**Background**
Film converters store their rolls upright, in stacks on the floor, and run them on machines with level shafts. Turning and carrying the rolls by hand injures backs and dents film. These customers need a hand-guided pneumatic balance lift manipulator: air carries the weight while one operator steers the roll.

**Goals**
- Handle rolls of 30 to 100 kg, 300 to 800 mm in diameter and 460 to 600 mm wide, wound on cores of 76.2 mm bore. The film must not be marked. Rolls of one batch weigh alike.
- Take 460 mm wide rolls off the floor and off stacks of three, 1.9 m from the machine's centre.
- Turn them through 90 degrees and offer them to shafts 0.7 to 1.8 m high.
- Swing all round without a stop.
- Need no more than 50 N of hand force up or down, and raise a full roll at 0.15 m/s.
- Keep a set of controls between 0.8 and 2.0 m above the floor at every working height.
- Never drop a roll when the air fails or a hose tears, and never let go of one in mid-air.

**Constraints**
- Supply: shop air at 6 to 8 bar; no electricity.
- The hall is 5 m clear and its roof can carry nothing. The foot gets 0.85 m square of concrete floor.
- Total mass at most 650 kg.
- An operator may lean on the handle with 300 N.
- Life: 500,000 transfers, indoors.
- 40 machines a year, at a middle price.
- The maker is a handling-equipment firm with the usual machining, sheet-metal, welding and paint shops, and can buy castings, forgings, mouldings, extrusions, gears, heat treatment and plating nearby.

## Design

**1. What the roll does to the machine**
A 600 mm roll held level has its centre 300 mm in front of the face that it leans on. With that face 119 mm from the tilt axis, it turns the tool with 981 N × 0.419 m = 411 Nm. At full reach it loads the foot with 981 × 2.76 = 2.7 kNm. I estimate 4.4 kNm more for the arm itself, so I size for about 7 kNm.

**2. Bolted to the floor**
The roof is ruled out. A free-standing foot 0.85 m square would need 7,000 / (9.81 × 0.425) = 1,700 kg in total; the limit is 650. So a 750 mm square, 15 mm plate takes twelve M16 anchors, with eight screws for levelling. The column is 219 mm pipe, 8 mm thick up to the slew housing and 5 mm from there on. Four diagonal struts end under a 50 mm high collar, which spreads their thrust round the wall.

**3. Lifting without friction**
- A rope balancer can't resist 411 Nm.
- A carriage on a mast with rollers 0.4 m apart would press on them with 7 / 0.4 = 17.5 kN at each end. At 0.5 % rolling friction that is 175 N of drag, against 50 N allowed.
- A parallelogram on ball bearings keeps the tool upright and floats. It wins.

The links are 1,600 mm long and swing from -24 to +45 degrees, a rise of 1,780 mm. Their pins stand 200 mm apart, so the overhanging roll and forearm, about 2.1 kNm, load the links with some 10.5 kN along the level. The upper link also carries the lift moment. It is 60 × 100 × 6 tube on edge: about 4.0 kNm / 41 cm³ + 10.5 kN / 17 cm² = 104 MPa where its side plates end. The lower link is 100 × 60 × 4.

**4. One cylinder behind the column**
The upper link has a 395 mm tail, pulled down by a low-friction cylinder with a lever of 394 mm when level. That is about 4 to 1, so 439 mm of its 460 mm stroke does the whole lift. The loaded arm needs about 4.76 kNm, or 12.1 kN. A 160 mm bore would need 6.4 bar, more than the lowest supply. A 200 mm bore with a 40 mm rod needs 4.0 bar.

**5. Three upright axes moved by hand**
- Slew: a hollow 80 mm spindle in two 30216 tapered roller bearings. Air comes up through it from a rotary union, so the turn is endless.
- Elbow: the 610 mm forearm, 100 × 100 × 4 tube, lies above the head and folds back over the links, 149 degrees each way. There a 40 mm block on its side, sawn from flat bar, meets the stop post's bumper.
- Wrist: 323 degrees between stops.

Spring-applied, air-released calipers park all three. Slew: 2 × 1,100 N × 0.177 m = 390 Nm. Elbow and wrist: 1,100 × 0.127 = 140 Nm each.

**6. Turning the roll**
The tool hangs on a plumb 60 × 60 × 5 drop arm. Two 100 mm cylinders push cranks at 3 bar: 4.7 kN × 0.149 m = 700 Nm when level, against 411 Nm for the roll. A single cylinder in the middle would stand in the handle beam's way; the beam passes between the two piston rods. Each port has a piloted check, so the head stays at any angle.

**7. Holding the core, not the film**
Outside jaws would have to span 300 to 800 mm and would press on film. A 74 mm mandrel enters the core instead. A bladder pushes out four rows of three hatched lugs, from under the tube's face to 79 mm across. For a threefold margin at 0.3 friction each row needs 3 × 981 / 0.3 / 4 = 2.45 kN. It has (0.6 - 0.15) N/mm² × 360 × 32 mm = 5.2 kN.

**8. Holding the roll when the air fails**
- A port block sits solid on the lift cylinder and carries a rupture valve and a lock-up valve. No tube lies between them and the load.
- A low-pressure valve locks lift and brakes when the supply sinks below 5 bar, while the load still needs only about 4.
- A check valve in the mandrel keeps the grip.
- Release first lowers the arm slowly. The grip opens only when lift pressure falls to 2.3 bar, 0.4 under the empty balance. About 300 N of tool weight then rests on the roll.
- A plunger valve behind the pads switches to the loaded balance only when a gripped roll is there.

**9. A handle for low and high rolls**
The frame is about a metre tall and has two equal button stations, because one station can't suit both the floor and the third roll. The beam is 40 × 40 × 3 tube. With 300 N and about 20 kg of handle it sees 496 × 0.52 / 4.76 cm³ = 54 MPa.

**10. Hoses**
One 42 mm conduit runs from the cabinet along the upper link and the forearm. A guide at the forearm's tip holds it away from the links. The slack for the elbow brake's hose hangs beside the upper link.

**Making forty a year**
- Flat parts: laser-cut, mostly from S355 or S235, so their outlines need no tooling. Seats that must line up are bored after welding.
- Links, arms and column: sawn tube and pipe; the links are coped to turned barrels.
- Hubs: hollow bar, both bearing seats ground in one holding after welding.
- Slew spindle and pins: 42CrMo4; elbow and wrist spindles: C45.
- Cabinet and boxes: folded 1.5 mm sheet.
- Bought: cylinders, calipers, bearings, seals, valves, tank, fittings, bladder.

**Order of assembly**
1. Weld, machine and paint each weldment.
2. Anchor the foot; fit the air inlet and its riser.
3. Build the slew housing and bolt it on; add disc, plate, calipers, upper column and turret.
4. Pin the links and the elbow head. Support rings and pin caps go on from outside.
5. Fit the lift cylinder, then its port block and valves.
6. Lower the forearm's spindle into the head; tighten the lock nut from below.
7. Build wrist and drop arm as a unit and bolt it under the forearm.
8. Clamp on the handle; pin the tilt head and its cylinders.
9. Hang cabinet and tank, run hoses, set the pressures.

For service, two hand holes reach the union and the riser, and the cabinet's valves unscrew from the front.

**Check against the brief**
- 100 kg, cores of 76.2 mm: met; grip 5.2 kN a row against 2.45.
- Rolls 300 to 800 mm in diameter and 460 to 600 mm wide: met; the mandrel ends 456 mm beyond the pads, and the plunger that senses the roll lies 122 mm off the axis.
- 1.9 m reach: met; 2.23 m at a roll on the floor, 2.14 m with the mandrel drawn clear of the third roll.
- Shafts at 0.7 to 1.8 m: met for height; the level mandrel goes from 0.52 to 2.30 m. The handover stays open: a 460 mm roll leaves the shaft 4 mm of free core, and the grip won't open until something else carries the roll. It needs a shorter mandrel or a cradle at the machine.
- 90 degrees of tilt and endless slew: met.
- 50 N hand force: to be tested. I estimate 40 N from the floor to 38 degrees of lift, which covers the stack; it grows above that. This is the lever's change alone and leaves 10 N for friction and the regulator's error, so the cylinder's maker has to state its friction. The regulator is set by batch, and a roll 5 kg off its setting adds 49 N. That breaks the limit, so each batch must be weighed.
- 0.15 m/s: to be tested; it takes about 335 l/min of free air, and the 3 mm throttle should pass 475 at most, somewhat less against 4 bar.
- Controls: met; buttons at 0.93 m with a roll on the floor and 1.82 m at the top of the stack.
- Film unmarked: to be tested; the rubber pads and the sensing plunger touch only the roll's end.
- No drop when the air fails: provided for, and to be tested by cutting the supply and pulling tubes. No release in the air: not fully met yet. The lightest roll is the critical one: I estimate that 30 kg keeps 2.8 bar in the lift cylinder while it is lowered. With the release at 2.6 bar, lifting the handle with 150 N would use up the difference. At 2.3 bar that takes 0.5 / 0.1 × 75 = 375 N, more than the 300 N with which an operator may lean on the handle. A harder lift, or a handle that catches on something, would still open the grip in mid-air; a second device must sense that the roll itself stands, and it isn't in the model yet. About 300 N of tool then rests on the roll, whose end has to be tested for marks.
- Air only, 6 to 8 bar: met; the full load needs 4.0 bar, and the lock acts only below 5.
- Foot: met, 0.75 m. Hall: met; the conduit's loop rises to about 4.4 m.
- 650 kg: I estimate 515 to 590 kg, and the loads above assume the upper figure; to be weighed.
- 300 N on the handle: to be tested at the clamps and the frame; the beam sees 54 MPa.
- 500,000 transfers: to be tested. The collar's weld is one weak spot; with 219 × 5 pipe I estimate 75 MPa there and 600,000 transfers of 180 degrees. That is too thin where a crack could bring down the arm, so the lower column is 219 × 8 pipe, for 75 × 176 / 270 cm³ = 49 MPa and over 2 million transfers. The thicker wall costs 14 kg, which the mass limit allows. The other is the weld where the upper link's side plates end: between 4.0 and 2.3 bar its bending stress swings by 98 × 1.7 / 4.0 = 42 MPa, and the forearm's swing can add 12. Its life has yet to be worked out.
- Price: not costed; bought parts and weldments have to be priced first.

Folded, the wrist's disc stays 610 × sin 31° - 140 - 50 = 124 mm from the lower link. A hard swing into the stop may use 15 of them, so 109 stay free for a hand, which needs 100. Without the blocks on the forearm's sides the elbow would fold to 160 degrees and leave only 19 mm, which can crush a hand; the brake disc leaves the stop post no room to move in instead. The price is an arm that folds less closely.

One more point is open. The change from empty to loaded balance may take 2.5 s at the top of the lift; the buyer has to be asked whether that suits the work.

design.py (build123d, millimetres) builds the pieces and their assembly, and ends with product, the parts list, where each made piece names the folder of its shop programs. Its other words: bodies: what moves as one, the first standing still; joins: how the copies of a body hold; joints: a tree, each at 0 in the pose drawn; stops: copies that meet at the end of a range; loops: pins that close a linkage; followers: pushed along until they touch; springs: their two ends; cables: drawn only; order: each copy with the way it comes from, and how far; show: about six seconds of the product at work; stands: false if it is held, hung or bolted down; mounted: what a wall, door or bench holds; carries: the load of its use; yearly: how many are made in a year; spec: the ratings, loads, sizes and flows of such a product; turn: leaves its place by turning; drives: what moves each axis; tools: tool points with their payload. Part 1 of 5:

FILE: design.py
"""Pneumatic balance lift manipulator: floor column, parallelogram, forearm, drop arm and a tilting core mandrel."""
from collections import namedtuple
from functools import cache
from math import atan2, cos, degrees, hypot, pi, radians, sin, sqrt, tan

from build123d import *


SLEW, LIFT, ELBOW, WRIST = -82.5, -9.5, -149, -151.5
LIFT_LOW, LIFT_HIGH, TILT_TRAVEL = -24, 45, 90
PAYLOAD, AIR_BAR, TILT_BAR = 100, 6, 3  # rolls of 300 to 800 diameter and 460 wide or more, on a 3 inch core
SET_DOWN_BAR, LOW_AIR_BAR = 2.3, 5  # 0.4 under the empty balance, so that lifting the handle can't free the lightest roll; well over the loaded balance

# Threads and standard parts
CLEARANCE = {4: 4.5, 5: 5.5, 6: 6.6, 8: 9, 10: 11, 12: 13.5, 16: 17.5}
PITCH = {4: 0.7, 5: 0.8, 6: 1, 8: 1.25, 10: 1.5, 12: 1.75, 16: 2}
SOCKET_HEAD = {4: (7, 3), 5: (8.5, 4), 6: (10, 5), 8: (13, 6), 10: (16, 8), 12: (18, 10), 16: (24, 14)}  # ISO 4762: diameter, key
HEXAGON = {8: (13, 5.3, 6.8), 12: (18, 7.5, 10.8), 16: (24, 10, 14.8)}  # ISO 4017 and 4032: across flats, head, nut
WASHER = {12: (13, 24, 2.5), 16: (17, 30, 3)}  # ISO 7089
SUNK_HEAD = 2.24  # ISO 10642 head, in diameters
Port = namedtuple("Port", "d pitch depth drill")  # ISO 228 pipe threads
G18, G14, G12, G34 = Port(9.73, 0.907, 7, 8.8), Port(13.16, 1.337, 9, 11.8), Port(20.96, 1.814, 12, 19.05), Port(26.44, 1.814, 14, 24.5)
LEAD_IN, WELD_PLAY, PILOT_PLAY, PIN_PLAY = 1, 0.4, 0.2, 0.05
CUP_TIGHT, BALL_RING_TIGHT, BUSH_TIGHT = 0.04, 0.02, 0.05  # press fits
GROMMET_LIP, GROMMET_WALL, CABINET_GROMMET_WALL, HEAD_GROMMET_LIP = 2, 2.5, 4.5, 1

# Base
BASE_SIDE, BASE_T, BASE_CORNER, BASE_DRAIN = 750, 15, 35, 200
ANCHOR_EDGE, ANCHOR_INNER, ANCHOR_HOLE, ANCHOR_HEIGHT, LEVEL_AT, LEVEL_L = 329, 110, 18, 68, 220, 35
STRUT_T, STRUT_TOE, STRUT_HEEL, STRUT_TOP, STRUT_CROTCH = 10, 420, 248, 316, 210
STRUT_TOE_H, STRUT_KNEE = 34, (345, 70)
COLLAR_D, COLLAR_H = 245, 50

# Column
PIPE_D = 219
PIPE_WALL, LOWER_COLUMN_WALL = 5, 8
FLANGE_D, FLANGE_T, FLANGE_CIRCLE, FLANGE_PAIR = 320, 20, 275, 15
FOOT_JOINT, SLEW_FACE, TURRET_JOINT = 954, 1210, 2075  # heights of the three parting faces
GUSSET_W, GUSSET_H, GUSSET_T, GUSSET_TOE = 42, 105, 8, 8
INLET_Z, INLET_AT, HAND_VALVE_Z, HOSE_HOLE_Z, HOSE_HOLE = 70, 90, 1280, 1964, 25
INLET_BOSS_D, INLET_BOSS_L, INLET_FACE, SHUT_OFF_L, HAND_VALVE_FACE = 60, 30, 125, 58, 113
INLET_BORE, INLET_CIRCLE, INLET_FLANGE_T, INLET_SPIGOT = 32, 46, 8, 20  # the bore passes the riser's fitting
HAND_HOLE, HAND_HOLE_AT, UNION_HOLE_Z, RISER_HOLE_Z, COVER_H, COVER_ARC, COVER_SCREW = 90, 90, 868, 1315, 120, 62, 52
SLEW_DISC_D, DISC_T, SLEW_DISC_Z, SLEW_PLATE_T = 380, 6, 1171, 20
DECK_T, DISC_RING_D, DISC_RING_T, DISC_RING_CIRCLE, DISC_RING_SCREWS, DISC_BORE = 12, 230, 8, 198, 6, 178

# Swivels, measured from the face that the spindle is screwed to
Taper = namedtuple("Taper", "name bore od width cone cup fillet grams")  # ISO 355 tapered roller bearings
LockNut = namedtuple("LockNut", "size pitch od t washer_od washer_t key grams washer_grams")  # ISO 2982 nuts and tab washers
Swivel = namedtuple("Swivel", "bearing nut seal seal_t hub_d hub_end last head_d head_t spigot_d spigot_h screw screw_circle passage")
SLEW_UNIT = Swivel(Taper("30216", 80, 140, 28.25, 26, 22, 2, 1680), LockNut(16, 2, 105, 15, 112, 1.75, 10, 400, 46), 100, 12, 162, 307, 304, 140, 22, 80, 14, 12, 116, G12.drill)
ELBOW_UNIT = Swivel(Taper("30212", 60, 110, 23.75, 22, 19, 1.5, 900), LockNut(12, 2, 80, 11, 86, 1.5, 8, 170, 25), 75, 12, 128, 248, 227, 110, 18, 40, 18, 10, 88, 25)
WRIST_UNIT = Swivel(Taper("30210", 50, 90, 21.75, 20, 17, 1.5, 530), LockNut(10, 1.5, 70, 11, 74, 1.25, 6, 140, 16), 65, 10, 120, 175, 168, 110, 18, 40, 18, 10, 88, 25)
Waist = namedtuple("Waist", "d start end")  # of a hub that lies inside its housing, between its two welds
SLEW_WAIST, ELBOW_WAIST = Waist(144, 76, 228), Waist(114, 68, 196)
HUB_GAP, HUB_SHOULDER, SPINDLE_TIP, SPINDLE_SCREWS, KEYWAY_DEPTH, RELIEF_W, RELIEF_DEPTH = 2, 5, 3, 8, 3.5, 5, 1.5
SWIVEL_D, SWIVEL_CIRCLE, SWIVEL_PLATE_T, SWIVEL_FLANGE_T, DROP_FLANGE_T, BRAKE_DISC_D = 220, 185, 12, 15, 10, 280
SWIVEL_BOLTS, PEG_AT = (48, 76, 104, 132, 228, 256, 284, 312), 180
WRIST_RECESS, WRIST_SPIGOT, WRIST_NUT_ROOM = 5, 4, 78
SWIVEL_BUFFER_D, SWIVEL_BUFFER_H, SWIVEL_BUFFER_FOOT, PEG_D, PEG_H, PEG_SEAT = 32, 14, 4, 28, 22, 10

# Brake calipers, from the disc's rim and middle plane
CALIPER_IN, CALIPER_OUT, CALIPER_LENGTH, CALIPER_BODY, CALIPER_HALF, CALIPER_JAW = 26, 32, 120, 22, 28, 9
CALIPER_SCREW_X, CALIPER_SCREW_Y, CALIPER_PISTON, PAD_W = 14, 38, 42, 44
CALIPER_PORT, CALIPER_BOLT = (28, 14), (6, 14)
BRACKET_T, WRIST_BRACKET_T, BRACKET_W, BRACKET_TONGUE, BRACKET_EDGE, WRIST_BRAKE_AT = 8, 12, 100, 34, 13, -180

# Turret
TURRET_HALF, TURRET_T, TURRET_W, FLOOR_W, FLOOR_T, LOWER_PIN_Z, PIN_SPACING = 95, 18, 160, 180, 8, 2342, 200
TURRET_BROW, TURRET_LOBE, TURRET_H, TURRET_WINDOWS = 50, 42, 639, ((80, 0, 100), (64, 0, -84), (64, -82, 292))  # windows: diameter and place
WEB_T, WEB_H, RIB_T, RIB_Y = 10, 118, 15, 46
STOP_BAR_W, STOP_BAR_T, STOP_BAR_AT, LIFT_BUFFER_D, LIFT_BUFFER_H = 64, 20, 215, 63, 30
END_VALVE, END_VALVE_FRONT, END_VALVE_SCREW, END_VALVE_LEAD, END_VALVE_TRAVEL, PLUNGER_D = (22, 32, 54), 19, 10, 5, 15, 8  # its plunger stands out further than the buffer by the lead

# Parallelogram
Section = namedtuple("Section", "w h wall r")
LINK, BARREL_D, BARREL_BORE, BARREL_GAP = 1600, 108, 81, 2
LOWER_TUBE, UPPER_TUBE = Section(100, 60, 4, 8), Section(60, 100, 6, 12)  # the upper one on edge, so that the wrist's disc passes it
LINK_PIN, LINK_BEARING_D, LINK_BEARING_W, SHIM_D, SHIM_T, END_PLAY = 40, 90, 23, 50, 2.5, 0.1  # bearings 6308-2RS; DIN 988 rings, picked at assembly to give this play
CAP_D, CAP_T, CAP_CIRCLE, CAP_SCREWS = 88, 6, 68, 4
CAP_SPIGOT_D, CAP_SPIGOT, CAP_DRILL, BALL_GROOVE = 52, 20, 25, 2
TAIL, TAIL_T, TAIL_ROOT, TAIL_FLAT, TAIL_END, TAIL_NOSE, TAIL_NOSE_R, BRIDGE_W = 395, 10, 70, 45, 40, 260, 26, 100
TAIL_SPACER_D, TAIL_SPACER_T = 55, 8

# Cylinders, from the clevis pin toward the rod
Ram = namedtuple("Ram", "bore stroke rod wall cap tie_at tie ear_r ear_w slot pin rear tube front boss_d boss piston port shortest")
RodEnd = namedtuple("RodEnd", "thread pitch bore eye ball_w head_w shank reach engaged nut_af nut_t")
TILT_RAM = Ram(100, 300, 25, 3.5, 114, 44.5, 10, 18, 64, 21, 20, 22, 68, 31, 45, 26, 51, G12, 597)  # a tie-rod cylinder with the narrow fork cast on its cover, not an ISO 15552 clevis
LIFT_RAM = Ram(200, 460, 40, 5, 220, 87.5, 16, 32, 170, 89, 30, 60, 135, 55, 75, 50, 60, G34, 936)
TILT_EYE = RodEnd(20, 1.5, 20, 50, 25, 18, 30, 77, 30, 30, 10)
LIFT_EYE = RodEnd(36, 2, 35, 80, 43, 28, 52, 125, 50, 55, 18)
LIFT_PIVOT_X, LIFT_PIVOT_Z, LUG_T, LUG_ABOVE, LUG_FOOT, LUG_NOSE, LUG_BOSS_D, LUG_BOSS_W = 325, 1319, 15, 40, 45, 46, 56, 88
LUG_SADDLE_Z, LUG_SADDLE_W, LUG_SADDLE_T, LUG_SADDLE_OUT, LUG_SADDLE_IN, LUG_THROAT, LUG_THROAT_R = 1440, 170, 12, 165, 75, 195, 30
BLOCK_SIDE, BLOCK_T, BLOCK_BACK, BLOCK_GALLERY_Z, BLOCK_GALLERY_L, BLOCK_VALVE_AT, SENSE_DUCT, NOZZLE = 70, 50, 30, 30, 60, 14, 3, 2  # the port block, from the cylinder's port
NIPPLE_H, RUPTURE_VALVE_L, G34_FLATS = 8, 50, 32
PIN_HEAD, PIN_HEAD_T, PIN_SCREW_DEPTH, PIN_WASHER_T, TAIL_PIN_FLOAT = 6, 3, 18, 3, 1

# Elbow head, from its lower pin
HEAD_HALF, CHEEK_T, CHEEK_R, CHEEK_THROAT, ELBOW_X = 70, 15, 55, 85, 135
HEAD_FRONT, HEAD_FLOOR, HEAD_FLOOR_T, HEAD_FLOOR_BACK, HEAD_WALL_T, ELBOW_FACE = 217, 120, 8, 28, 6, 365
ROOF_T, ROOF_BACK, ROOF_LIP, FLOOR_HOSE_HOLE, FLOOR_HOSE_AT = 12, 95, 8, 16, (-68, 52)
CHEEK_PLUG_AT = (62, 200)
CHEEK_WINDOW, CHEEK_WINDOW_AT = 90, (145, 232)
POST_D, POST_NECK, POST_RECESS, BUMPER_D, BUMPER_H, BUMPER_ABOVE, ROOF_TAIL_L, ROOF_TAIL_W = 40, 32, 3, 63, 50, 4, 28, 100  # the elbow's stop
HUB_CAP_D, HUB_CAP_T, HUB_CAP_BOSS, HUB_CAP_H, HUB_CAP_HOLE, HUB_CAP_WALL, HUB_CAP_SPIGOT, HUB_CAP_TIGHT = 118, 8, 75, 30, 21, 5, 10, 0.05

# Forearm
FOREARM, FOREARM_TUBE, FOREARM_OVER, FOREARM_CAP_T, FOREARM_CAP_INSET = 610, Section(100, 100, 4, 8), 80, 4, 3
FOREARM_BLOCK_L, FOREARM_BLOCK_H, FOREARM_BLOCK_T, FOREARM_BLOCK_Z = 60, 50, 40, 35  # its middle lies this far over the forearm's underside
GUIDE_OUT, GUIDE_ABOVE, GUIDE_W, GUIDE_T = 205, 10, 76, 6  # the conduit's guide, from the wrist's axis and the forearm's underside

# Drop arm
DROP_TUBE, TILT_Z, TILT_BOSS_D, TILT_BOSS_W = Section(60, 60, 5, 8), 903, 70, 70
NECK_T, NECK_TOP, NECK_FOOT, NECK_H, NECK_TOE = 8, 92, 54, 120, 12
HANGER_W, HANGER_H, HANGER_T, HANGER_Z, HANGER_GUSSET_W, HANGER_GUSSET_L, HANGER_GUSSET_T = 232, 62, 12, 1686, 60, 54, 8
CLEVIS_X, CLEVIS_Z, CLEVIS_LUG_T, RAM_Y = -97, 1668, 20, 62
CLEVIS_FOOT_W, CLEVIS_FOOT_H, CLEVIS_FOOT_T, CLEVIS_SCREW_Y, CLEVIS_SCREW_Z, WELD_ROOM = 64, 54, 8, 23, 18, 5
TILT_PIN, BUSH_OD, BUSH_L, BUSH_FLANGE_D, BUSH_FLANGE_T = 35, 41, 25, 47, 3.5
STOP_LUG_T, STOP_LUG_L, STOP_LUG_TOP, TILT_STOP_AT, STOP_PAD_W, STOP_PAD_H, STOP_PAD_T = 20, 92, 5, 75, 56, 50, 12
GRIP_VALVE, GRIP_VALVE_X, GRIP_VALVE_Z, GRIP_VALVE_SCREWS = (50, 80, 22), 14, 1374, ((-16, 26), (2, -26))

# Tilt head, from the tilt pin
CRANK, CRANK_DROOP, CRANK_T, CRANK_GAP, CRANK_HUB, CRANK_TIP, CRANK_OVER, CRANK_ROOT = 197, 37, 10, 26, 34, 23, 20, 55
TILT_PLATE_X, TILT_PLATE_T, TILT_PLATE_W, TILT_PLATE_H, BACKING_SCREW_Y, BACKING_SCREW_Z = 87, 14, 190, 180, 62, 68
KEEPER_L, KEEPER_W, KEEPER_T, KEEPER_BITE, KEEPER_SCREWS, KEEPER_EDGE = 48, 28, 6, 5, 28, 10
BACKING_D, BACKING_T, BACKING_HOLE, BACKING_HOLE_AT = 556, 6, 14, (-94, 144)
SENSOR, SENSOR_AT, SENSOR_THREAD, SENSOR_REACH, SENSOR_PORTS = (24, 50, 40), (120, -20), 14, 32, (8, -8)  # the roll sensor
PAD_T, PAD_WIDTH, OUTER_PAD_D, INNER_PAD_D, RADIAL_PAD_L, RADIAL_PAD_W = 12, 30, 550, 214, 92, 27

# Mandrel, from the back of its flange
MANDREL_D, MANDREL_BORE, MANDREL_L, MANDREL_ROLL, NOSE_L, NOSE_D, NOSE_SPIGOT = 74, 60, 474, 75, 19, 60, 17
ROOT_D, ROOT_T, ROOT_NECK, ROOT_BLEND, ROOT_CIRCLE, ROOT_PAIR = 140, 14, 6, 5, 118, 18
ROOT_PILOT_D, ROOT_PILOT, ROOT_SPIGOT, NOSE_SCREW_DEPTH = 80, 6, 8, 30
ROWS, SLOTS, SLOT_PITCH, SLOT_MIDDLE, SLOT_PLAY = 4, 3, 136, 227, 0.4
JAW_L, JAW_W, JAW_H, JAW_SCREW, JAW_BORE_D, JAW_BORE_H = 100, 14, 10, 30, 8, 6.5
HATCH_R, HATCH_DEPTH, HATCH_PITCH, HATCH_LINES, HATCH_ANGLE = 1.5, 0.6, 9, 10, 45
STRIP_L, STRIP_IN, STRIP_T, STRIP_MITRE, STRIP_TOP, STRIP_TAP, SPRING_POCKET_D, SPRING_POCKET = 392, 16.2, 10, 3, 12, 8.7, 9.5, 8
SPRING_D, SPRING_WIRE, SPRING_COILS, SPRING_FREE = 9, 0.8, 5, 18
CORE_D, CORE_WAIST, CORE_THREAD, CORE_PITCH, CORE_THREAD_L, CORE_DUCT, CORE_DUCT_L, CORE_SEAT, CORE_GROOVE_W = 25, 22, 20, 1.5, 40, 6, 76, 26, 10
CORE_KEY, CORE_KEY_DEPTH, CORE_KEY_PILOT, CORE_KEY_PILOT_DEPTH, BARB_D, BARB_W, BARB_PITCH = 12, 10, 12.5, 12, 23, 3, 7
BLADDER_D, BLADDER_NECK, BLADDER_CLAMP_W, BLADDER_CLAMP_T, BLADDER_BAR = 32, 30, 16, 1, 1.5

# Handle
BEAM_TUBE, BEAM_L, BEAM_Z, BEAM_DROOP, HANDLE_LEAN = Section(40, 40, 3, 5), 491, 1167, 4, 6
CLAMP_T, CLAMP_H, CLAMP_EDGE, CLAMP_SCREW_Z, ARM_CLAMP_Y, POST_CLAMP_Y = 10, 68, 11, 23, 40, 32
GRIP_D, GRIP_WALL, GRIP_BEND = 25, 2, 40
HANDLE_HALF, HANDLE_TOP, HANDLE_BOTTOM = 238, 365, -612
RAIL_HALF, RAIL_BACK, RAIL_FRONT, RAIL_DROP = 165, 223, 97, 5
SHEET, BEND_R, CORNER_GAP, SHEET_PLAY = 1.5, 1.5, 0.5, 0.3
BOX_W, BOX_L, BOX_DEEP, BOX_TAB, BOX_X, BOX_Y, BOX_ZS, HOOD_Z = 85, 250, 88, 22, -17, 160, (194, -450), 364
BOX_SCREW_Z, CONDUIT_HOLE, CONDUIT_HOLE_Z, STUB_D, STUB_WALL, STUB_AT = 73, 41, 42, 20, 2, 83
BUTTONS_A_BOX, BUTTON_HOLE, BUTTON_PITCH, BUTTON_DEEP, TAPPING_PILOT, TAPPING_HOLE = 4, 22.5, 52, 52, 2.6, 4
HOOD_VALVE_AT, VALVE_SCREW = 62, 24

# Tank and cabinet
FITTING_L, HAND_VALVE_PORTS = 28, (26, 44)
RISE_ORIFICE = 3  # in the fitting at the booster's inlet
TANK_D, TANK_L, TANK_DOME, TANK_Y, TANK_Z, TANK_FEET, TANK_FOOT_T, TANK_SCREWS, TANK_BOSS = 120, 336, 19, 230, 1682, 81, 4, 109, 16
BOSS_D, BOSS_L, BOSS_FACE, SAFETY_PORT_OUT, SAFETY_PORT_Z = 24, 20, 120, 73, 120
CABINET_W, CABINET_H, CABINET_DEEP, CABINET_BACK, CABINET_Z, DOOR_DEEP = 400, 500, 200, 128, 1680, 18
GLAND_HOLE, GLAND_Z, CABINET_HOSE_HOLE, CABINET_HOSE_Z, BLEED_HOLE_Y = 51, 95, 25, 50, -75
DOOR_PLAY, DOOR_SWING, HINGE_Y, HINGE_L, HINGE_R, HINGE_T, HINGE_W = 2, 180, 170, 60, 4, 4.5, 14
LOCK_AT, LOCK_TURN, LOCK_DEEP, CAM_L, CAM_W, CAM_T = (155, -100), 90, 29, 35, 19, 3
SADDLE_W, SADDLE_DEEP, SADDLE_T, CABINET_SCREW_X, CABINET_SCREW_Y = 260, 36, 15, 110, 215
VALVE_PLATE_W, VALVE_PLATE_H, VALVE_PLATE_T, STUD_COLLAR, STUD_THREAD, STUD_EDGE = 360, 380, 1.5, 10, 12, 15
Valve = namedtuple("Valve", "width length height knob bowl gauge")
FILTER, REGULATOR, BOOSTER, SMALL_VALVE = Valve(53, 62, 53, 45, 95, 42), Valve(50, 62, 50, 60, 0, 42), Valve(70, 70, 66, 20, 15, 0), Valve(22, 70, 35, 14, 14, 0)
VALVE_EDGE, VALVE_SEAT, VALVE_BORE, BLIND_THREAD, CLINCH_HOLE = 6, 22, 8, 12, 5.4
FILTER_AT, TANK_FILTER_AT, BOOSTER_AT = (130, 125), (15, 125), (-125, 125)  # 55 is free under each bowl and 60 between ports that face each other
REGULATORS_AT, PILOTS_AT = [(110 * k - 95, -150) for k in range(3)], [(56 * k - 165, 10) for k in (0, 1, 2, 4)]  # a filter's bowl takes the gap in the row

# Sizes that follow from the others
PIPE_R, BARREL_SEAT = PIPE_D / 2, LINK_BEARING_D - BALL_RING_TIGHT
HUB_HOLE, FLANGE_BORE = SLEW_UNIT.hub_d + WELD_PLAY, PIPE_D - 4 * PIPE_WALL
FLANGE_BOLTS = [90 * k + side * FLANGE_PAIR for k in range(4) for side in (-1, 1)]
LOWER_COLUMN_L = FOOT_JOINT - FLANGE_T - BASE_T
SLEEVE_L = SLEW_DISC_Z - DECK_T - FOOT_JOINT - FLANGE_T
UPPER_COLUMN_Z = SLEW_FACE + SLEW_PLATE_T + FLANGE_T
UPPER_COLUMN_L = TURRET_JOINT - FLANGE_T - UPPER_COLUMN_Z
TURRET_Z, UPPER_PIN_Z = TURRET_JOINT + FLANGE_T, LOWER_PIN_Z + PIN_SPACING
HEAD_X, HEAD_Z = LINK * cos(radians(LIFT)), LOWER_PIN_Z + LINK * sin(radians(LIFT))
ROOF_TOP = ELBOW_FACE - DISC_T / 2 - CALIPER_HALF
FOREARM_Z = HEAD_Z + ELBOW_FACE + SWIVEL_PLATE_T + SWIVEL_FLANGE_T
ELBOW_FOLD = -ELBOW  # the forearm lies against its stop
POST_AT, POST_FOOT = ((FOREARM_TUBE.w + BUMPER_D) / 2 + FOREARM_BLOCK_T) / sin(radians(ELBOW_FOLD)), FOREARM_Z + BUMPER_ABOVE - HEAD_Z - ROOF_TOP + ROOF_T - POST_RECESS
# The inner face of each stop bar, from the upper pin: one under the tail for the top of the lift, one over it for the bottom
STOP_SEATS = [Rot(0, -angle, 0) * Rot(turn, 0, 0) * Pos(-STOP_BAR_AT, 0, TAIL_FLAT + LIFT_BUFFER_H) for angle, turn in ((LIFT_HIGH, 180), (LIFT_LOW, 0))]
WRIST_FACE = FOREARM_Z - SWIVEL_FLANGE_T + WRIST_SPIGOT - WRIST_UNIT.hub_end
DROP_TOP = WRIST_FACE - SWIVEL_PLATE_T - DROP_FLANGE_T
CRANK_PIN = (-CRANK * cos(radians(CRANK_DROOP)), -CRANK * sin(radians(CRANK_DROOP)))
CRANK_YS = [side * RAM_Y + way * (CRANK_GAP + CRANK_T) / 2 for side in (-1, 1) for way in (-1, 1)]
CRANK_HALF = RAM_Y + CRANK_GAP / 2 + CRANK_T
BACKING_X = TILT_PLATE_X + TILT_PLATE_T
TUBE_START, TUBE_END = ROOT_T + ROOT_NECK, MANDREL_L - NOSE_L
CORE_START, CORE_END = TUBE_START + ROOT_SPIGOT, TUBE_END - NOSE_SPIGOT
HATCH_XS = [HATCH_PITCH * (k - (HATCH_LINES - 1) / 2) for k in range(HATCH_LINES)]
SLOT_XS = [SLOT_PITCH * (k - (SLOTS - 1) / 2) for k in range(SLOTS)]
SPRING_XS = (-SLOT_PITCH / 2, SLOT_PITCH / 2)
GRIP_TRAVEL = sqrt(MANDREL_BORE**2 - STRIP_TOP**2) / 2 - STRIP_IN - STRIP_T
CLAMP_ZS = [SLOT_MIDDLE + side * (STRIP_L - BLADDER_CLAMP_W) / 2 for side in (-1, 1)]  # the ferrules lie under the strips' ends
BARBS = [(z + (side * BARB_PITCH - BARB_W) / 2, z + (side * BARB_PITCH + BARB_W) / 2) for z in CLAMP_ZS for side in (-1, 1)]
SPRING_FITTED = sqrt(MANDREL_BORE**2 - SPRING_D**2) / 2 - STRIP_IN - STRIP_T + SPRING_POCKET
SWIVEL_DEAD = degrees(atan2((SWIVEL_BUFFER_D + PEG_D) / 2, sqrt(SWIVEL_CIRCLE**2 - ((SWIVEL_BUFFER_D + PEG_D) / 2) ** 2))) * 2
BUTTON_YS = [BUTTON_PITCH * ((BUTTONS_A_BOX - 1) / 2 - k) for k in range(BUTTONS_A_BOX)]
STOP_FACE = DROP_TUBE.w / 2 + STOP_PAD_T
STUB_L = HANDLE_HALF - BOX_Y - BOX_W / 2
ANCHORS = [(x, y) for x in (-ANCHOR_EDGE, -ANCHOR_INNER, ANCHOR_INNER, ANCHOR_EDGE) for y in (-ANCHOR_EDGE, -ANCHOR_INNER, ANCHOR_INNER, ANCHOR_EDGE) if ANCHOR_EDGE in (abs(x), abs(y))]
LEVELLERS = [spot for a in (-LEVEL_AT, LEVEL_AT) for b in (-ANCHOR_EDGE, ANCHOR_EDGE) for spot in ((a, b), (b, a))]
CABINET_SCREWS = [(x, y) for y in (-CABINET_SCREW_Y, CABINET_SCREW_Y) for x in (-CABINET_SCREW_X, CABINET_SCREW_X)]
PLATE_STUDS = [(x * (VALVE_PLATE_W / 2 - STUD_EDGE), y * (VALVE_PLATE_H / 2 - STUD_EDGE)) for y in (-1, 1) for x in (-1, 1)]
CABINET_VALVES = [(FILTER, FILTER_AT), (FILTER, TANK_FILTER_AT), *[(REGULATOR, at) for at in REGULATORS_AT], (BOOSTER, BOOSTER_AT), *[(SMALL_VALVE, at) for at in PILOTS_AT]]
HOOD_SCREWS = [(side * VALVE_SCREW, y) for y in (-HOOD_VALVE_AT, HOOD_VALVE_AT) for side in (-1, 1)]
BACKING_SCREWS = [(x, y) for x in (-BACKING_SCREW_Y, BACKING_SCREW_Y) for y in (-BACKING_SCREW_Z, BACKING_SCREW_Z)]
KEEPER_X = TILT_PIN / 2 - KEEPER_BITE + KEEPER_W - KEEPER_EDGE
CLEVIS_SCREWS = [(x, y) for x in (-CLEVIS_SCREW_Y, CLEVIS_SCREW_Y) for y in (-CLEVIS_SCREW_Z, CLEVIS_SCREW_Z)]
LOCK_BOLT_Z = CABINET_DEEP - SHEET - LOCK_DEEP + 6 / 2

ON_FLOOR, HANGING = (Align.CENTER, Align.CENTER, Align.MIN), (Align.CENTER, Align.CENTER, Align.MAX)
TO_X, TO_MINUS_X, TO_Y, TO_MINUS_Y, FLIP = Plane.YZ.location, Rot(0, -90, 0), Rot(-90, 0, 0), Rot(90, 0, 0), Rot(180, 0, 0)
SIDES = (TO_MINUS_Y, TO_Y)


def polar(radius, angle):
    return radius * cos(radians(angle)), radius * sin(radians(angle))


def circle_of(diameter, angles):
    return [polar(diameter / 2, angle) for angle in angles]


def evenly(count, first=0):
    return [first + 360 * k / count for k in range(count)]


Round = namedtuple("Round", "r")


def half_section(*points):
    """The sketch that a round piece is revolved from: (radius, z), and a third entry where the corner is chamfered or Round."""
    corners, rounds = [], [point for point in points if isinstance(point[-1], Round)]
    for before, here, after in zip(points[-1:] + points[:-1], points, points[1:] + points[:1]):
        corner = Vector(here[:2])
        corners += [corner + (Vector(other[:2]) - corner).normalized() * here[2] for other in (before, after)] if len(here) == 3 and here not in rounds else [corner]
    with BuildSketch(Plane.XZ) as section:
        Polygon(*corners, align=None)
        for radius, z, blend in rounds:
            fillet(section.vertices().sort_by_distance((radius, z))[0], blend.r)
    return section.sketch


def hollow_section(section, plane):
    with BuildSketch(plane) as sketch:
        RectangleRounded(section.w, section.h, section.r)
        RectangleRounded(section.w - 2 * section.wall, section.h - 2 * section.wall, section.r - section.wall, mode=Mode.SUBTRACT)
    return sketch.sketch


def cup_seat(unit):
    return round(unit.bearing.od - CUP_TIGHT, 2)


def first_seat(unit):
    """Where the bearing next to the spindle's head begins."""
    return unit.head_t + 2 * HUB_GAP + 1 + unit.seal_t


def spindle_end(unit):
    return unit.last + unit.nut.washer_t + unit.nut.t + SPINDLE_TIP


def spindle_screws(unit):
    return circle_of(unit.screw_circle, evenly(SPINDLE_SCREWS, 180 / SPINDLE_SCREWS))


def valve_holes(valve):
    return [(side * (valve.width / 2 - VALVE_EDGE), side * (valve.length / 2 - VALVE_EDGE)) for side in (-1, 1)]


def ram_length(ram):
    """From the clevis pin to the end of the tube."""
    return ram.tube + ram.stroke + ram.piston


# ---------------------------------------------------------------- base and column
def make_base_plate():
    with BuildPart() as part:
        with BuildSketch():
            RectangleRounded(BASE_SIDE, BASE_SIDE, BASE_CORNER)
            Circle(BASE_DRAIN / 2, mode=Mode.SUBTRACT)
        extrude(amount=BASE_T)
        with Locations(*ANCHORS):
            Hole(ANCHOR_HOLE / 2)
        with Locations(*LEVELLERS):
            Hole(12 / 2)
    return part.part


@cache
def make_base_strut():
    with BuildPart() as part:
        with BuildSketch():
            Polygon((STRUT_HEEL, 0), (STRUT_TOE, 0), (STRUT_TOE, STRUT_TOE_H), STRUT_KNEE, (COLLAR_D / 2, STRUT_TOP), (PIPE_R, STRUT_TOP), (PIPE_R, STRUT_CROTCH), align=None)
        extrude(amount=STRUT_T)
    return part.part


def make_column_collar():
    """It stands on the struts' tips and spreads their thrust round the pipe: 49 MPa at its weld, with the rated roll at full reach."""
    with BuildPart() as part:
        bore, outside = (PIPE_D + WELD_PLAY) / 2, COLLAR_D / 2
        revolve(half_section((bore, 0, LEAD_IN), (outside, 0, LEAD_IN), (outside, COLLAR_H, LEAD_IN), (bore, COLLAR_H, LEAD_IN)), Axis.Z)
    return part.part


def pipe_section(wall=PIPE_WALL):
    with BuildSketch() as sketch:
        Circle(PIPE_R)
        Circle(PIPE_R - wall, mode=Mode.SUBTRACT)
    return sketch.sketch


def on_pipe(angle, z):
    return Rot(0, 0, angle) * Pos(PIPE_R, 0, z) * TO_X


def cover_screws(hole):
    return [hole * Pos(0, side * COVER_SCREW) for side in (-1, 1)]


# Hand holes: the lower one for the rotary union and the slew's lock nut, the upper one for the riser
UNION_HOLE, RISER_HOLE = on_pipe(HAND_HOLE_AT - INLET_AT, UNION_HOLE_Z - BASE_T), on_pipe(-HAND_HOLE_AT, RISER_HOLE_Z - UPPER_COLUMN_Z)
BOSS_HOLES = [on_pipe(90, z - UPPER_COLUMN_Z) for z in (TANK_Z - TANK_SCREWS, TANK_Z + TANK_SCREWS, HAND_VALVE_Z)]


def make_lower_column():
    with BuildPart() as part:
        extrude(pipe_section(LOWER_COLUMN_WALL), amount=LOWER_COLUMN_L)
        with Locations(on_pipe(0, INLET_Z - BASE_T)):
            Hole((INLET_BOSS_D + WELD_PLAY) / 2, INLET_BOSS_D / 2)
        with Locations(UNION_HOLE):
            Hole(HAND_HOLE / 2, HAND_HOLE / 2)
        with Locations(*cover_screws(UNION_HOLE)):
            Hole(5 / 2, 2 * PIPE_WALL)
    return part.part


def make_slew_sleeve():
    with BuildPart() as part:
        extrude(pipe_section(), amount=SLEEVE_L)
    return part.part


def make_upper_column():
    with BuildPart() as part:
        extrude(pipe_section(), amount=UPPER_COLUMN_L)
        with Locations(on_pipe(0, HOSE_HOLE_Z - UPPER_COLUMN_Z)):
            Hole(HOSE_HOLE / 2, 2 * PIPE_WALL)
        with Locations(*BOSS_HOLES):
            Hole((BOSS_D + WELD_PLAY) / 2, 2 * PIPE_WALL)
        with Locations(RISER_HOLE):
            Hole(HAND_HOLE / 2, HAND_HOLE / 2)
        with Locations(*cover_screws(RISER_HOLE)):
            Hole(5 / 2, 2 * PIPE_WALL)
    return part.part


@cache
def make_hand_hole_cover():
    """Rolled to the pipe, about whose axis it lies."""
    with BuildPart() as part:
        with BuildSketch(Plane.XZ.rotated((0, 0, -COVER_ARC / 2))):
            with Locations((PIPE_R + SHEET / 2, 0)):
                Rectangle(SHEET, COVER_H)
        revolve(axis=Axis.Z, revolution_arc=COVER_ARC)
        with Locations(*cover_screws(on_pipe(0, 0) * Pos(0, 0, SHEET))):
            Hole(CLEARANCE[5] / 2, 2 * SHEET)
    return part.part


def make_flange(bore):
    with BuildPart() as part:
        Cylinder(FLANGE_D / 2, FLANGE_T, align=ON_FLOOR)
        Hole(bore / 2)
        with Locations(*circle_of(FLANGE_CIRCLE, FLANGE_BOLTS)):
            Hole(CLEARANCE[16] / 2)
    return part.part


@cache
def make_column_flange():
    return make_flange(FLANGE_BORE)


@cache
def make_seat_flange():
    """Round the slew hub and under the turret."""
    return make_flange(HUB_HOLE)


@cache
def make_column_gusset():
    with BuildPart() as part:
        with BuildSketch():
            Polygon((0, 0), (GUSSET_W, 0), (GUSSET_W, GUSSET_TOE), (GUSSET_TOE, GUSSET_H), (0, GUSSET_H), align=None)
        extrude(amount=GUSSET_T)
    return part.part


def make_slew_ring(diameter, thickness, hole, bore=HUB_HOLE):
    with BuildPart() as part:
        Cylinder(diameter / 2, thickness, align=ON_FLOOR)
        Hole(bore / 2)
        with PolarLocations(DISC_RING_CIRCLE / 2, DISC_RING_SCREWS):
            Hole(hole / 2)
    return part.part


def make_slew_deck():
    return make_slew_ring(PIPE_D, DECK_T, 8)


def make_slew_brake_disc():
    return make_slew_ring(SLEW_DISC_D, DISC_T, CLEARANCE[8], DISC_BORE)


def make_disc_ring():
    return make_slew_ring(DISC_RING_D, DISC_RING_T, CLEARANCE[8])


def make_slew_plate():
    with BuildPart() as part:
        Cylinder(FLANGE_D / 2, SLEW_PLATE_T, align=ON_FLOOR)
        Hole((SLEW_UNIT.spigot_d + PILOT_PLAY) / 2)
        with Locations(*spindle_screws(SLEW_UNIT)):
            Hole(CLEARANCE[12] / 2)
        with Locations(*circle_of(FLANGE_CIRCLE, FLANGE_BOLTS)):
            Hole(16 / 2)
    return part.part


def caliper_screws(disc_d):
    return [(disc_d / 2 + CALIPER_SCREW_X, side * CALIPER_SCREW_Y) for side in (-1, 1)]


@cache
def make_slew_brake_bracket():
    with BuildPart() as part:
        with BuildSketch():
            root, neck, end = DISC_RING_D / 2, FLANGE_D / 2, SLEW_DISC_D / 2 + CALIPER_SCREW_X + BRACKET_EDGE
            half = [(root, BRACKET_TONGUE / 2), (neck, BRACKET_TONGUE / 2), (end - 2 * BRACKET_EDGE, BRACKET_W / 2), (end, BRACKET_W / 2)]
            Polygon(*[(x, -y) for x, y in half], *half[::-1], align=None)
        extrude(amount=BRACKET_T)
        with Locations(*caliper_screws(SLEW_DISC_D)):
            Hole(CLEARANCE[8] / 2)
    return part.part


@cache
def make_column_boss():
    """For the tank's feet and the hand valve."""
    with BuildPart() as part:
        revolve(half_section((8 / 2, 0), (BOSS_D / 2, 0, LEAD_IN), (BOSS_D / 2, BOSS_L, LEAD_IN), (8 / 2, BOSS_L)), Axis.Z)
    return part.part


INLET_SCREWS = circle_of(INLET_CIRCLE, evenly(4, 45))


def make_inlet_boss():
    bore, outside = INLET_BORE / 2, INLET_BOSS_D / 2
    with BuildPart() as part:
        revolve(half_section((bore, 0, LEAD_IN), (outside, 0, LEAD_IN), (outside, INLET_BOSS_L, LEAD_IN), (bore, INLET_BOSS_L, LEAD_IN)), Axis.Z)
        with Locations(*[(x, y, INLET_BOSS_L) for x, y in INLET_SCREWS]):
            Hole(5 / 2, BLIND_THREAD)
    return part.part


def make_inlet_flange():
    """A G1/2 bulkhead. It goes in from outside with the riser's fitting and hose on it, and comes out the same way."""
    bore, spigot, outside = G12.d / 2, (INLET_BORE - WELD_PLAY) / 2, INLET_BOSS_D / 2
    with BuildPart() as part:
        revolve(half_section((bore, -INLET_SPIGOT), (spigot, -INLET_SPIGOT, LEAD_IN), (spigot, 0), (outside, 0), (outside, INLET_FLANGE_T, LEAD_IN / 2), (bore, INLET_FLANGE_T)), Axis.Z)
        with Locations(*INLET_SCREWS):
            Hole(CLEARANCE[5] / 2)
    return part.part


@cache
def make_cabinet_saddle():
    with BuildPart() as part:
        with BuildSketch():
            with Locations((0, SADDLE_DEEP / 2 - CABINET_BACK)):
                Rectangle(SADDLE_W, SADDLE_DEEP)
            Circle(PIPE_R, mode=Mode.SUBTRACT)
        extrude(amount=SADDLE_T)
        with Locations(*[Pos(side * CABINET_SCREW_X, -CABINET_BACK, SADDLE_T / 2) * TO_MINUS_Y for side in (-1, 1)]):
            Hole(8 / 2, SADDLE_DEEP)
    return part.part


def make_lift_lug():
    """Its origin is the lift cylinder's pin; the column lies toward +x, and the foot stands on its flange."""
    with BuildPart() as part:
        with BuildSketch() as outline:
            wall, foot, top = LIFT_PIVOT_X - PIPE_R, UPPER_COLUMN_Z - LIFT_PIVOT_Z, LUG_SADDLE_Z - LIFT_PIVOT_Z
            throat = (LIFT_PIVOT_X - LUG_THROAT, LUG_ABOVE)
            Polygon(polar(LUG_NOSE, 262), (wall - LUG_FOOT, foot), (wall, foot), (wall, top), (LIFT_PIVOT_X - LUG_SADDLE_OUT, top), throat, (0, LUG_ABOVE), align=None)
            fillet(outline.vertices().sort_by_distance(throat)[0], LUG_THROAT_R)
            Circle(LUG_NOSE)
        extrude(amount=LUG_T)
        Hole((LUG_BOSS_D + WELD_PLAY) / 2)
    return part.part


def make_lug_boss():
    with BuildPart() as part:
        bore, half = LIFT_RAM.pin / 2, LUG_BOSS_W / 2
        revolve(half_section((bore, -half, LEAD_IN), (LUG_BOSS_D / 2, -half, LEAD_IN), (LUG_BOSS_D / 2, half, LEAD_IN), (bore, half, LEAD_IN)), Axis.Z)
    return part.part


def make_lug_saddle():
    with BuildPart() as part:
        with BuildSketch():
            half = [(LUG_SADDLE_IN, LUG_SADDLE_W / 2), (PIPE_R, LUG_SADDLE_W / 2), (LUG_SADDLE_OUT, LUG_T)]
            Polygon(*[(x, -y) for x, y in half], *half[::-1], align=None)
            Circle(PIPE_R, mode=Mode.SUBTRACT)
        extrude(amount=LUG_SADDLE_T)
    return part.part


BLOCK_VALVES = [Pos(0, side * BLOCK_VALVE_AT, BLOCK_T) * Rot(0, 0, 90) for side in (1, -1)]  # set-down valve, lowering valve
BLOCK_SCREWS = [seat * Pos(hole) for seat in BLOCK_VALVES for hole in valve_holes(SMALL_VALVE)]
BLOCK_END = Pos(0, BLOCK_SIDE - BLOCK_BACK, BLOCK_GALLERY_Z) * TO_Y


def make_port_block():
    """On the lift cylinder's port. The set-down valve senses and the lowering valve bleeds through its drillings, so no tube stands between the load and its valves."""
    with BuildPart() as part:
        with Locations((0, -BLOCK_BACK)):
            Box(BLOCK_SIDE, BLOCK_SIDE, BLOCK_T, align=(Align.CENTER, Align.MIN, Align.MIN))
        for port, depth in ((FLIP, BLOCK_GALLERY_Z), (BLOCK_END, BLOCK_GALLERY_L)):
            with Locations(port):
                Hole(G34.drill / 2, depth)
                Hole(G34.d / 2, G34.depth + 2 * G34.pitch)
        for seat, duct in zip(BLOCK_VALVES, (SENSE_DUCT, NOZZLE)):
            with Locations(seat):
                Hole(duct / 2, BLOCK_T - BLOCK_GALLERY_Z)
        with Locations(*BLOCK_SCREWS):
            Hole(4 / 2, BLIND_THREAD)
    return part.part


# ---------------------------------------------------------------- swivels
def make_hub(unit, waist=None):
    """Two bearing seats, back to back; the longer one takes the lip seal too."""
    start, seat, land = unit.head_t + HUB_GAP, cup_seat(unit) / 2, unit.bearing.od / 2 - HUB_SHOULDER
    near, far, outside = first_seat(unit) + unit.bearing.width, unit.last - unit.bearing.width, unit.hub_d / 2
    with BuildPart() as part:
        revolve(half_section((seat, start, LEAD_IN), (outside, start, LEAD_IN), (outside, unit.hub_end, LEAD_IN), (seat, unit.hub_end, LEAD_IN),
                             (seat, far), (land, far), (land, near), (seat, near)), Axis.Z)
        if waist:
            ramp = unit.hub_d - waist.d
            revolve(half_section((outside, waist.start), (outside, waist.end), (waist.d / 2, waist.end - ramp), (waist.d / 2, waist.start + ramp)), Axis.Z, mode=Mode.SUBTRACT)
    return part.part


def make_spindle(unit):
    seat, end, bore, thread = unit.bearing.bore / 2, spindle_end(unit), unit.passage / 2, unit.last - SPINDLE_TIP
    with BuildPart() as part:
        revolve(half_section((bore, -unit.spigot_h), (unit.spigot_d / 2, -unit.spigot_h, LEAD_IN), (unit.spigot_d / 2, 0), (unit.head_d / 2, 0, LEAD_IN),
                             (unit.head_d / 2, unit.head_t, LEAD_IN), (unit.seal / 2, unit.head_t), (unit.seal / 2, first_seat(unit), LEAD_IN),
                             (seat, first_seat(unit), Round(unit.bearing.fillet)),
                             (seat, thread - RELIEF_W), (seat - RELIEF_DEPTH, thread - RELIEF_W), (seat - RELIEF_DEPTH, thread), (seat, thread),
                             (seat, end, unit.nut.pitch), (bore, end)), Axis.Z)
        with BuildSketch(Plane.YZ.offset(seat - KEYWAY_DEPTH)):  # keyway of the tab washer
            with Locations((0, end)):
                SlotOverall(2 * (end - thread + RELIEF_W), unit.nut.key, rotation=90)
        extrude(amount=KEYWAY_DEPTH, mode=Mode.SUBTRACT)
        with Locations(*spindle_screws(unit)):
            Cylinder(unit.screw / 2, unit.head_t, align=ON_FLOOR, mode=Mode.SUBTRACT)
        if unit is SLEW_UNIT:  # G1/2 for the rotary union and the riser
            with Locations((0, 0, end), Pos(0, 0, -unit.spigot_h) * FLIP):
                Hole(G12.d / 2, G12.depth + 2 * G12.pitch)
    return part.part


def make_slew_hub():
    return make_hub(SLEW_UNIT, SLEW_WAIST)


def make_elbow_hub():
    return make_hub(ELBOW_UNIT, ELBOW_WAIST)


def make_wrist_hub():
    return make_hub(WRIST_UNIT)


def make_slew_spindle():
    return make_spindle(SLEW_UNIT)


def make_elbow_spindle():
    return make_spindle(ELBOW_UNIT)


def make_wrist_spindle():
    return make_spindle(WRIST_UNIT)


def make_swivel_flange(diameter, thickness, bore, peg=None):
    with BuildPart() as part:
        Cylinder(diameter / 2, thickness, align=ON_FLOOR)
        Hole(bore / 2)
        with Locations(*circle_of(SWIVEL_CIRCLE, SWIVEL_BOLTS)):
            Hole(CLEARANCE[12] / 2)
        if peg:
            with Locations(polar(SWIVEL_CIRCLE / 2, PEG_AT)):
                Hole(peg / 2)
    return part.part


@cache
def make_spindle_plate():
    """The spindle sits on its underside."""
    with BuildPart() as part:
        add(make_swivel_flange(SWIVEL_D, SWIVEL_PLATE_T, WRIST_UNIT.spigot_d + PILOT_PLAY, peg=12))
        with Locations(*[(x, y, SWIVEL_PLATE_T) for x, y in spindle_screws(WRIST_UNIT)]):
            CounterSinkHole(CLEARANCE[10] / 2, (10 * SUNK_HEAD + WELD_PLAY) / 2, counter_sink_angle=90)
    return part.part


@cache
def make_brake_disc():
    return make_swivel_flange(BRAKE_DISC_D, DISC_T, WRIST_UNIT.head_d + WELD_PLAY, peg=CLEARANCE[12])


def make_elbow_flange():
    return make_swivel_flange(SWIVEL_D, SWIVEL_FLANGE_T, ELBOW_UNIT.spigot_d + WELD_PLAY)


def make_drop_flange():
    return make_swivel_flange(SWIVEL_D, DROP_FLANGE_T, WRIST_UNIT.spigot_d + WELD_PLAY, peg=CLEARANCE[12])


def make_hub_flange():
    return make_swivel_flange(SWIVEL_D, SWIVEL_FLANGE_T, WRIST_UNIT.hub_d + WELD_PLAY)


def make_wrist_flange():
    """The recess in its top face centres the wrist hub."""
    with BuildPart() as part:
        add(make_swivel_flange(SWIVEL_D, SWIVEL_FLANGE_T, WRIST_NUT_ROOM))
        with Locations((0, 0, SWIVEL_FLANGE_T)):
            Hole((WRIST_UNIT.hub_d + WELD_PLAY) / 2, WRIST_RECESS)
    return part.part


def make_wrist_brake_bracket():
    with BuildPart() as part:
        with BuildSketch():
            root, end = WRIST_UNIT.hub_d / 3, BRAKE_DISC_D / 2 + CALIPER_SCREW_X + BRACKET_EDGE
            half = [(root, BRACKET_W / 3), (end - 2 * BRACKET_EDGE, BRACKET_W / 2), (end, BRACKET_W / 2)]
            Polygon(*[(x, -y) for x, y in half], *half[::-1], align=None)
            Circle(WRIST_UNIT.hub_d / 2, mode=Mode.SUBTRACT)
        extrude(amount=WRIST_BRACKET_T)
        with Locations(*caliper_screws(BRAKE_DISC_D)):
            Hole(CLEARANCE[8] / 2)
        with Locations((SWIVEL_CIRCLE / 2, 0)):
            Hole(10 / 2)
    return part.part


def make_peg_sleeve():
    """Clamped to the wrist's disc by its screw, it takes the buffer's blow on its rim."""
    bore, head = CLEARANCE[12] / 2, SOCKET_HEAD[12][0] / 2 + LEAD_IN / 2
    with BuildPart() as part:
        revolve(half_section((bore, 0), (PEG_D / 2, 0, LEAD_IN / 2), (PEG_D / 2, PEG_H, LEAD_IN / 2), (head, PEG_H), (head, PEG_SEAT), (bore, PEG_SEAT)), Axis.Z)
    return part.part

def make_hub_cap():
    spigot, inside, boss = (ELBOW_UNIT.bearing.od + HUB_CAP_TIGHT) / 2, ELBOW_UNIT.bearing.od / 2 - HUB_CAP_WALL, HUB_CAP_BOSS / 2
    with BuildPart() as part:
        revolve(half_section((inside, -HUB_CAP_SPIGOT), (spigot, -HUB_CAP_SPIGOT, LEAD_IN), (spigot, 0), (HUB_CAP_D / 2, 0), (HUB_CAP_D / 2, HUB_CAP_T, 2 * LEAD_IN),
                             (boss, HUB_CAP_T), (boss, HUB_CAP_H, 2 * LEAD_IN), (HUB_CAP_HOLE / 2, HUB_CAP_H), (HUB_CAP_HOLE / 2, HUB_CAP_H - HUB_CAP_WALL),
                             (boss - HUB_CAP_WALL, HUB_CAP_H - HUB_CAP_WALL), (boss - HUB_CAP_WALL, HUB_CAP_T - HUB_CAP_WALL), (inside, HUB_CAP_T - HUB_CAP_WALL)), Axis.Z)
    return part.part


# ---------------------------------------------------------------- turret and links
CAP_HOLES = circle_of(CAP_CIRCLE, evenly(CAP_SCREWS, 45))
PIN_HOLES = [(0, 0), (0, PIN_SPACING)]
CHEEK_SCREWS = [(x + u, y + v) for x, y in PIN_HOLES for u, v in CAP_HOLES]


@cache
def make_turret_plate():
    """Its origin is the lower link's pin; the two lobes at its back carry the stop bars."""
    foot, half = TURRET_Z - LOWER_PIN_Z, TURRET_W / 2
    low, high = (Vector(bar.X, PIN_SPACING + bar.Z) for bar in ((seat * Pos(0, 0, STOP_BAR_T / 2)).position for seat in STOP_SEATS))
    rim = lambda lobe, angle: lobe + Vector(polar(TURRET_LOBE, angle))
    with BuildPart() as part:
        with BuildSketch():
            Polygon((-half, foot), (half, foot), (half, PIN_SPACING + TURRET_BROW), rim(high, 56), rim(high, 220), (-half, PIN_SPACING), (-half, low.Y + 2 * TURRET_LOBE), rim(low, 143), rim(low, 217),
                    (-half, low.Y - 2 * TURRET_LOBE), align=None)
            with Locations(low, high):
                Circle(TURRET_LOBE)
            split(bisect_by=Plane.ZX.offset(foot + TURRET_H), keep=Keep.BOTTOM)
            for diameter, x, y in TURRET_WINDOWS:
                with Locations((x, y)):
                    Circle(diameter / 2, mode=Mode.SUBTRACT)
        extrude(amount=TURRET_T)
        with Locations(*PIN_HOLES):
            Hole(CAP_SPIGOT_D / 2)
        with Locations(*CHEEK_SCREWS):
            Hole(6 / 2)
    return part.part


def make_turret_floor():
    with BuildPart() as part:
        Box(FLOOR_W, 2 * TURRET_HALF, FLOOR_T, align=ON_FLOOR)
    return part.part


def make_turret_web():
    with BuildPart() as part:
        Box(2 * TURRET_HALF, WEB_H, WEB_T, align=ON_FLOOR)
    return part.part


@cache
def make_turret_rib():
    reach = (FLOOR_W - WEB_T) / 2
    with BuildPart() as part:
        with BuildSketch():
            Polygon((0, 0), (reach, 0), (reach, GUSSET_TOE), (GUSSET_TOE, WEB_H), (0, WEB_H), align=None)
        extrude(amount=RIB_T)
    return part.part


END_VALVE_SCREWS = [Pos(STOP_BAR_W / 2, side * END_VALVE_SCREW, STOP_BAR_T / 2) * TO_X for side in (-1, 1)]


@cache
def make_stop_bar():
    """The upper one carries the end valve on its edge."""
    with BuildPart() as part:
        Box(STOP_BAR_W, 2 * TURRET_HALF, STOP_BAR_T, align=ON_FLOOR)
        Hole(10 / 2)
        with Locations(*END_VALVE_SCREWS):
            Hole(4 / 2, BLIND_THREAD)
    return part.part


def bearing_shoulder(outside):
    """From the middle of a pivot whose fork ends at outside: the cap's spigot, a support ring and the bearing lie between."""
    return outside - CAP_SPIGOT - END_PLAY - SHIM_T - LINK_BEARING_W


def make_barrel(half_width, wall):
    end, seat, bore, shoulder = half_width - BARREL_GAP, BARREL_SEAT / 2, BARREL_BORE / 2, bearing_shoulder(half_width + wall)
    with BuildPart() as part:
        revolve(half_section((seat, -end, LEAD_IN), (BARREL_D / 2, -end, LEAD_IN), (BARREL_D / 2, end, LEAD_IN), (seat, end, LEAD_IN),
                             (seat, shoulder), (bore, shoulder), (bore, -shoulder), (seat, -shoulder)), Axis.Z)
    return part.part


@cache
def make_turret_barrel():
    return make_barrel(TURRET_HALF, TURRET_T)


@cache
def make_head_barrel():
    return make_barrel(HEAD_HALF, CHEEK_T)


def make_link_pin(half_width):
    end, radius = half_width - WELD_PLAY, (LINK_PIN - PIN_PLAY) / 2
    with BuildPart() as part:
        revolve(half_section((0, -end), (radius, -end, 2 * LEAD_IN), (radius, end, 2 * LEAD_IN), (0, end)), Axis.Z)
    return part.part


@cache
def make_turret_pin():
    return make_link_pin(TURRET_HALF + TURRET_T)


@cache
def make_head_pin():
    return make_link_pin(HEAD_HALF + CHEEK_T)


@cache
def make_pin_cap():
    """Its spigot carries the pin in the fork; the support ring goes on the pin through the same bore, from outside."""
    bore, spigot = LINK_PIN / 2, (CAP_SPIGOT_D - PIN_PLAY) / 2
    with BuildPart() as part:
        revolve(half_section((0, 0), (bore, 0), (bore, -CAP_SPIGOT, LEAD_IN / 2), (spigot, -CAP_SPIGOT, LEAD_IN), (spigot, 0), (CAP_D / 2, 0), (CAP_D / 2, CAP_T, LEAD_IN / 2), (0, CAP_T)), Axis.Z)
        with Locations(*CAP_HOLES):
            Hole(CLEARANCE[6] / 2)
    return part.part


def make_link_tube(section):
    """From pin to pin along x, coped to both barrels."""
    with BuildPart() as part:
        extrude(hollow_section(section, Plane.YZ), amount=LINK)
        with Locations(TO_Y, Pos(LINK, 0, 0) * TO_Y):
            Hole(BARREL_D / 2)
    return part.part


def make_lower_link():
    return make_link_tube(LOWER_TUBE)


def make_upper_link():
    return make_link_tube(UPPER_TUBE)


@cache
def make_tail_plate():
    with BuildPart() as part:
        with BuildSketch() as outline:
            half = [(-TAIL, TAIL_END), *[(side * BRIDGE_W / 2 - STOP_BAR_AT, TAIL_FLAT) for side in (-1, 1)], (0, TAIL_ROOT), (TAIL_NOSE, TAIL_NOSE_R)]
            Polygon(*[(x, -y) for x, y in half], *half[::-1], align=None)
            fillet(outline.vertices().group_by(Axis.X)[-1], TAIL_T)
            with Locations((-TAIL, 0)):
                Circle(TAIL_END)
        extrude(amount=TAIL_T)
        Hole((BARREL_D + WELD_PLAY) / 2)
        with Locations((-TAIL, 0)):
            Hole((LIFT_EYE.bore + PILOT_PLAY) / 2)
    return part.part


@cache
def make_tail_bridge():
    with BuildPart() as part:
        Box(BRIDGE_W, UPPER_TUBE.w, TAIL_T, align=ON_FLOOR)
    return part.part


@cache
def make_tail_spacer():
    with BuildPart() as part:
        Cylinder(TAIL_SPACER_D / 2, TAIL_SPACER_T, align=ON_FLOOR)
        Hole((LIFT_EYE.bore + WELD_PLAY) / 2)
    return part.part


def make_headed_pin(diameter, grip, end_play=WELD_PLAY):
    """Its head stands on z = 0; an end screw and a washer keep it in."""
    shank, head, end = (diameter - PIN_PLAY) / 2, (diameter + PIN_HEAD) / 2, -grip - end_play
    with BuildPart() as part:
        revolve(half_section((0, end), (shank, end, LEAD_IN), (shank, 0), (head, 0), (head, PIN_HEAD_T, LEAD_IN), (0, PIN_HEAD_T)), Axis.Z)
        with Locations(Pos(0, 0, end) * FLIP):
            Hole(8 / 2, PIN_SCREW_DEPTH)
    return part.part


TAIL_GRIP, CLEVIS_GRIP, CRANK_GRIP = UPPER_TUBE.w + 2 * TAIL_T, 2 * RAM_Y + TILT_RAM.ear_w, CRANK_GAP + 2 * CRANK_T


def make_tail_pin():
    return make_headed_pin(LIFT_EYE.bore, TAIL_GRIP, TAIL_PIN_FLOAT)


def make_lug_pin():
    return make_headed_pin(LIFT_RAM.pin, LIFT_RAM.ear_w)


def make_clevis_pin():
    return make_headed_pin(TILT_RAM.pin, CLEVIS_GRIP)


@cache
def make_crank_pin():
    return make_headed_pin(TILT_EYE.bore, CRANK_GRIP)


def make_end_washer(pin):
    with BuildPart() as part:
        Cylinder((pin + PIN_HEAD) / 2, PIN_WASHER_T, align=ON_FLOOR)
        Hole(CLEARANCE[8] / 2)
    return part.part


@cache
def make_large_end_washer():
    return make_end_washer(LIFT_EYE.bore)


@cache
def make_small_end_washer():
    return make_end_washer(TILT_EYE.bore)


# ---------------------------------------------------------------- elbow head and forearm
@cache
def make_head_cheek():
    """Its origin is the lower link's pin."""
    top, chin = ROOF_TOP - ROOF_T, HEAD_FLOOR - ROOF_LIP
    with BuildPart() as part:
        with BuildSketch() as outline:
            Polygon((-CHEEK_R, 0), (CHEEK_R, 0), (CHEEK_R, chin), (HEAD_FRONT, chin), (HEAD_FRONT, top), (ELBOW_X - ROOF_BACK, top), (-CHEEK_R, PIN_SPACING + CHEEK_R), align=None)
            fillet(outline.vertices().sort_by_distance((CHEEK_R, chin))[0], CHEEK_THROAT)
            fillet(outline.vertices().sort_by_distance((-CHEEK_R, top))[0], CHEEK_R)
            Circle(CHEEK_R)
            with Locations(CHEEK_WINDOW_AT):
                Circle(CHEEK_WINDOW / 2, mode=Mode.SUBTRACT)
        extrude(amount=CHEEK_T)
        with Locations(CHEEK_PLUG_AT):  # for the welding jig
            Hole(8 / 2)
        with Locations(*PIN_HOLES):
            Hole(CAP_SPIGOT_D / 2)
        with Locations(*CHEEK_SCREWS):
            Hole(6 / 2)
    return part.part


def make_head_floor():
    """Its origin is on the elbow's axis."""
    back, front = HEAD_FLOOR_BACK - ELBOW_X, HEAD_FRONT - HEAD_WALL_T - ELBOW_X
    with BuildPart() as part:
        with Locations(((back + front) / 2, 0)):
            Box(front - back, 2 * HEAD_HALF, HEAD_FLOOR_T, align=ON_FLOOR)
        Hole((ELBOW_UNIT.hub_d + WELD_PLAY) / 2)
        with Locations(FLOOR_HOSE_AT):
            Hole(FLOOR_HOSE_HOLE / 2)
    return part.part


HEAD_FRONT_H = ROOF_TOP - ROOF_T - HEAD_FLOOR + ROOF_LIP


def make_head_front():
    with BuildPart() as part:
        Box(2 * HEAD_HALF, HEAD_FRONT_H, HEAD_WALL_T, align=ON_FLOOR)
    return part.part
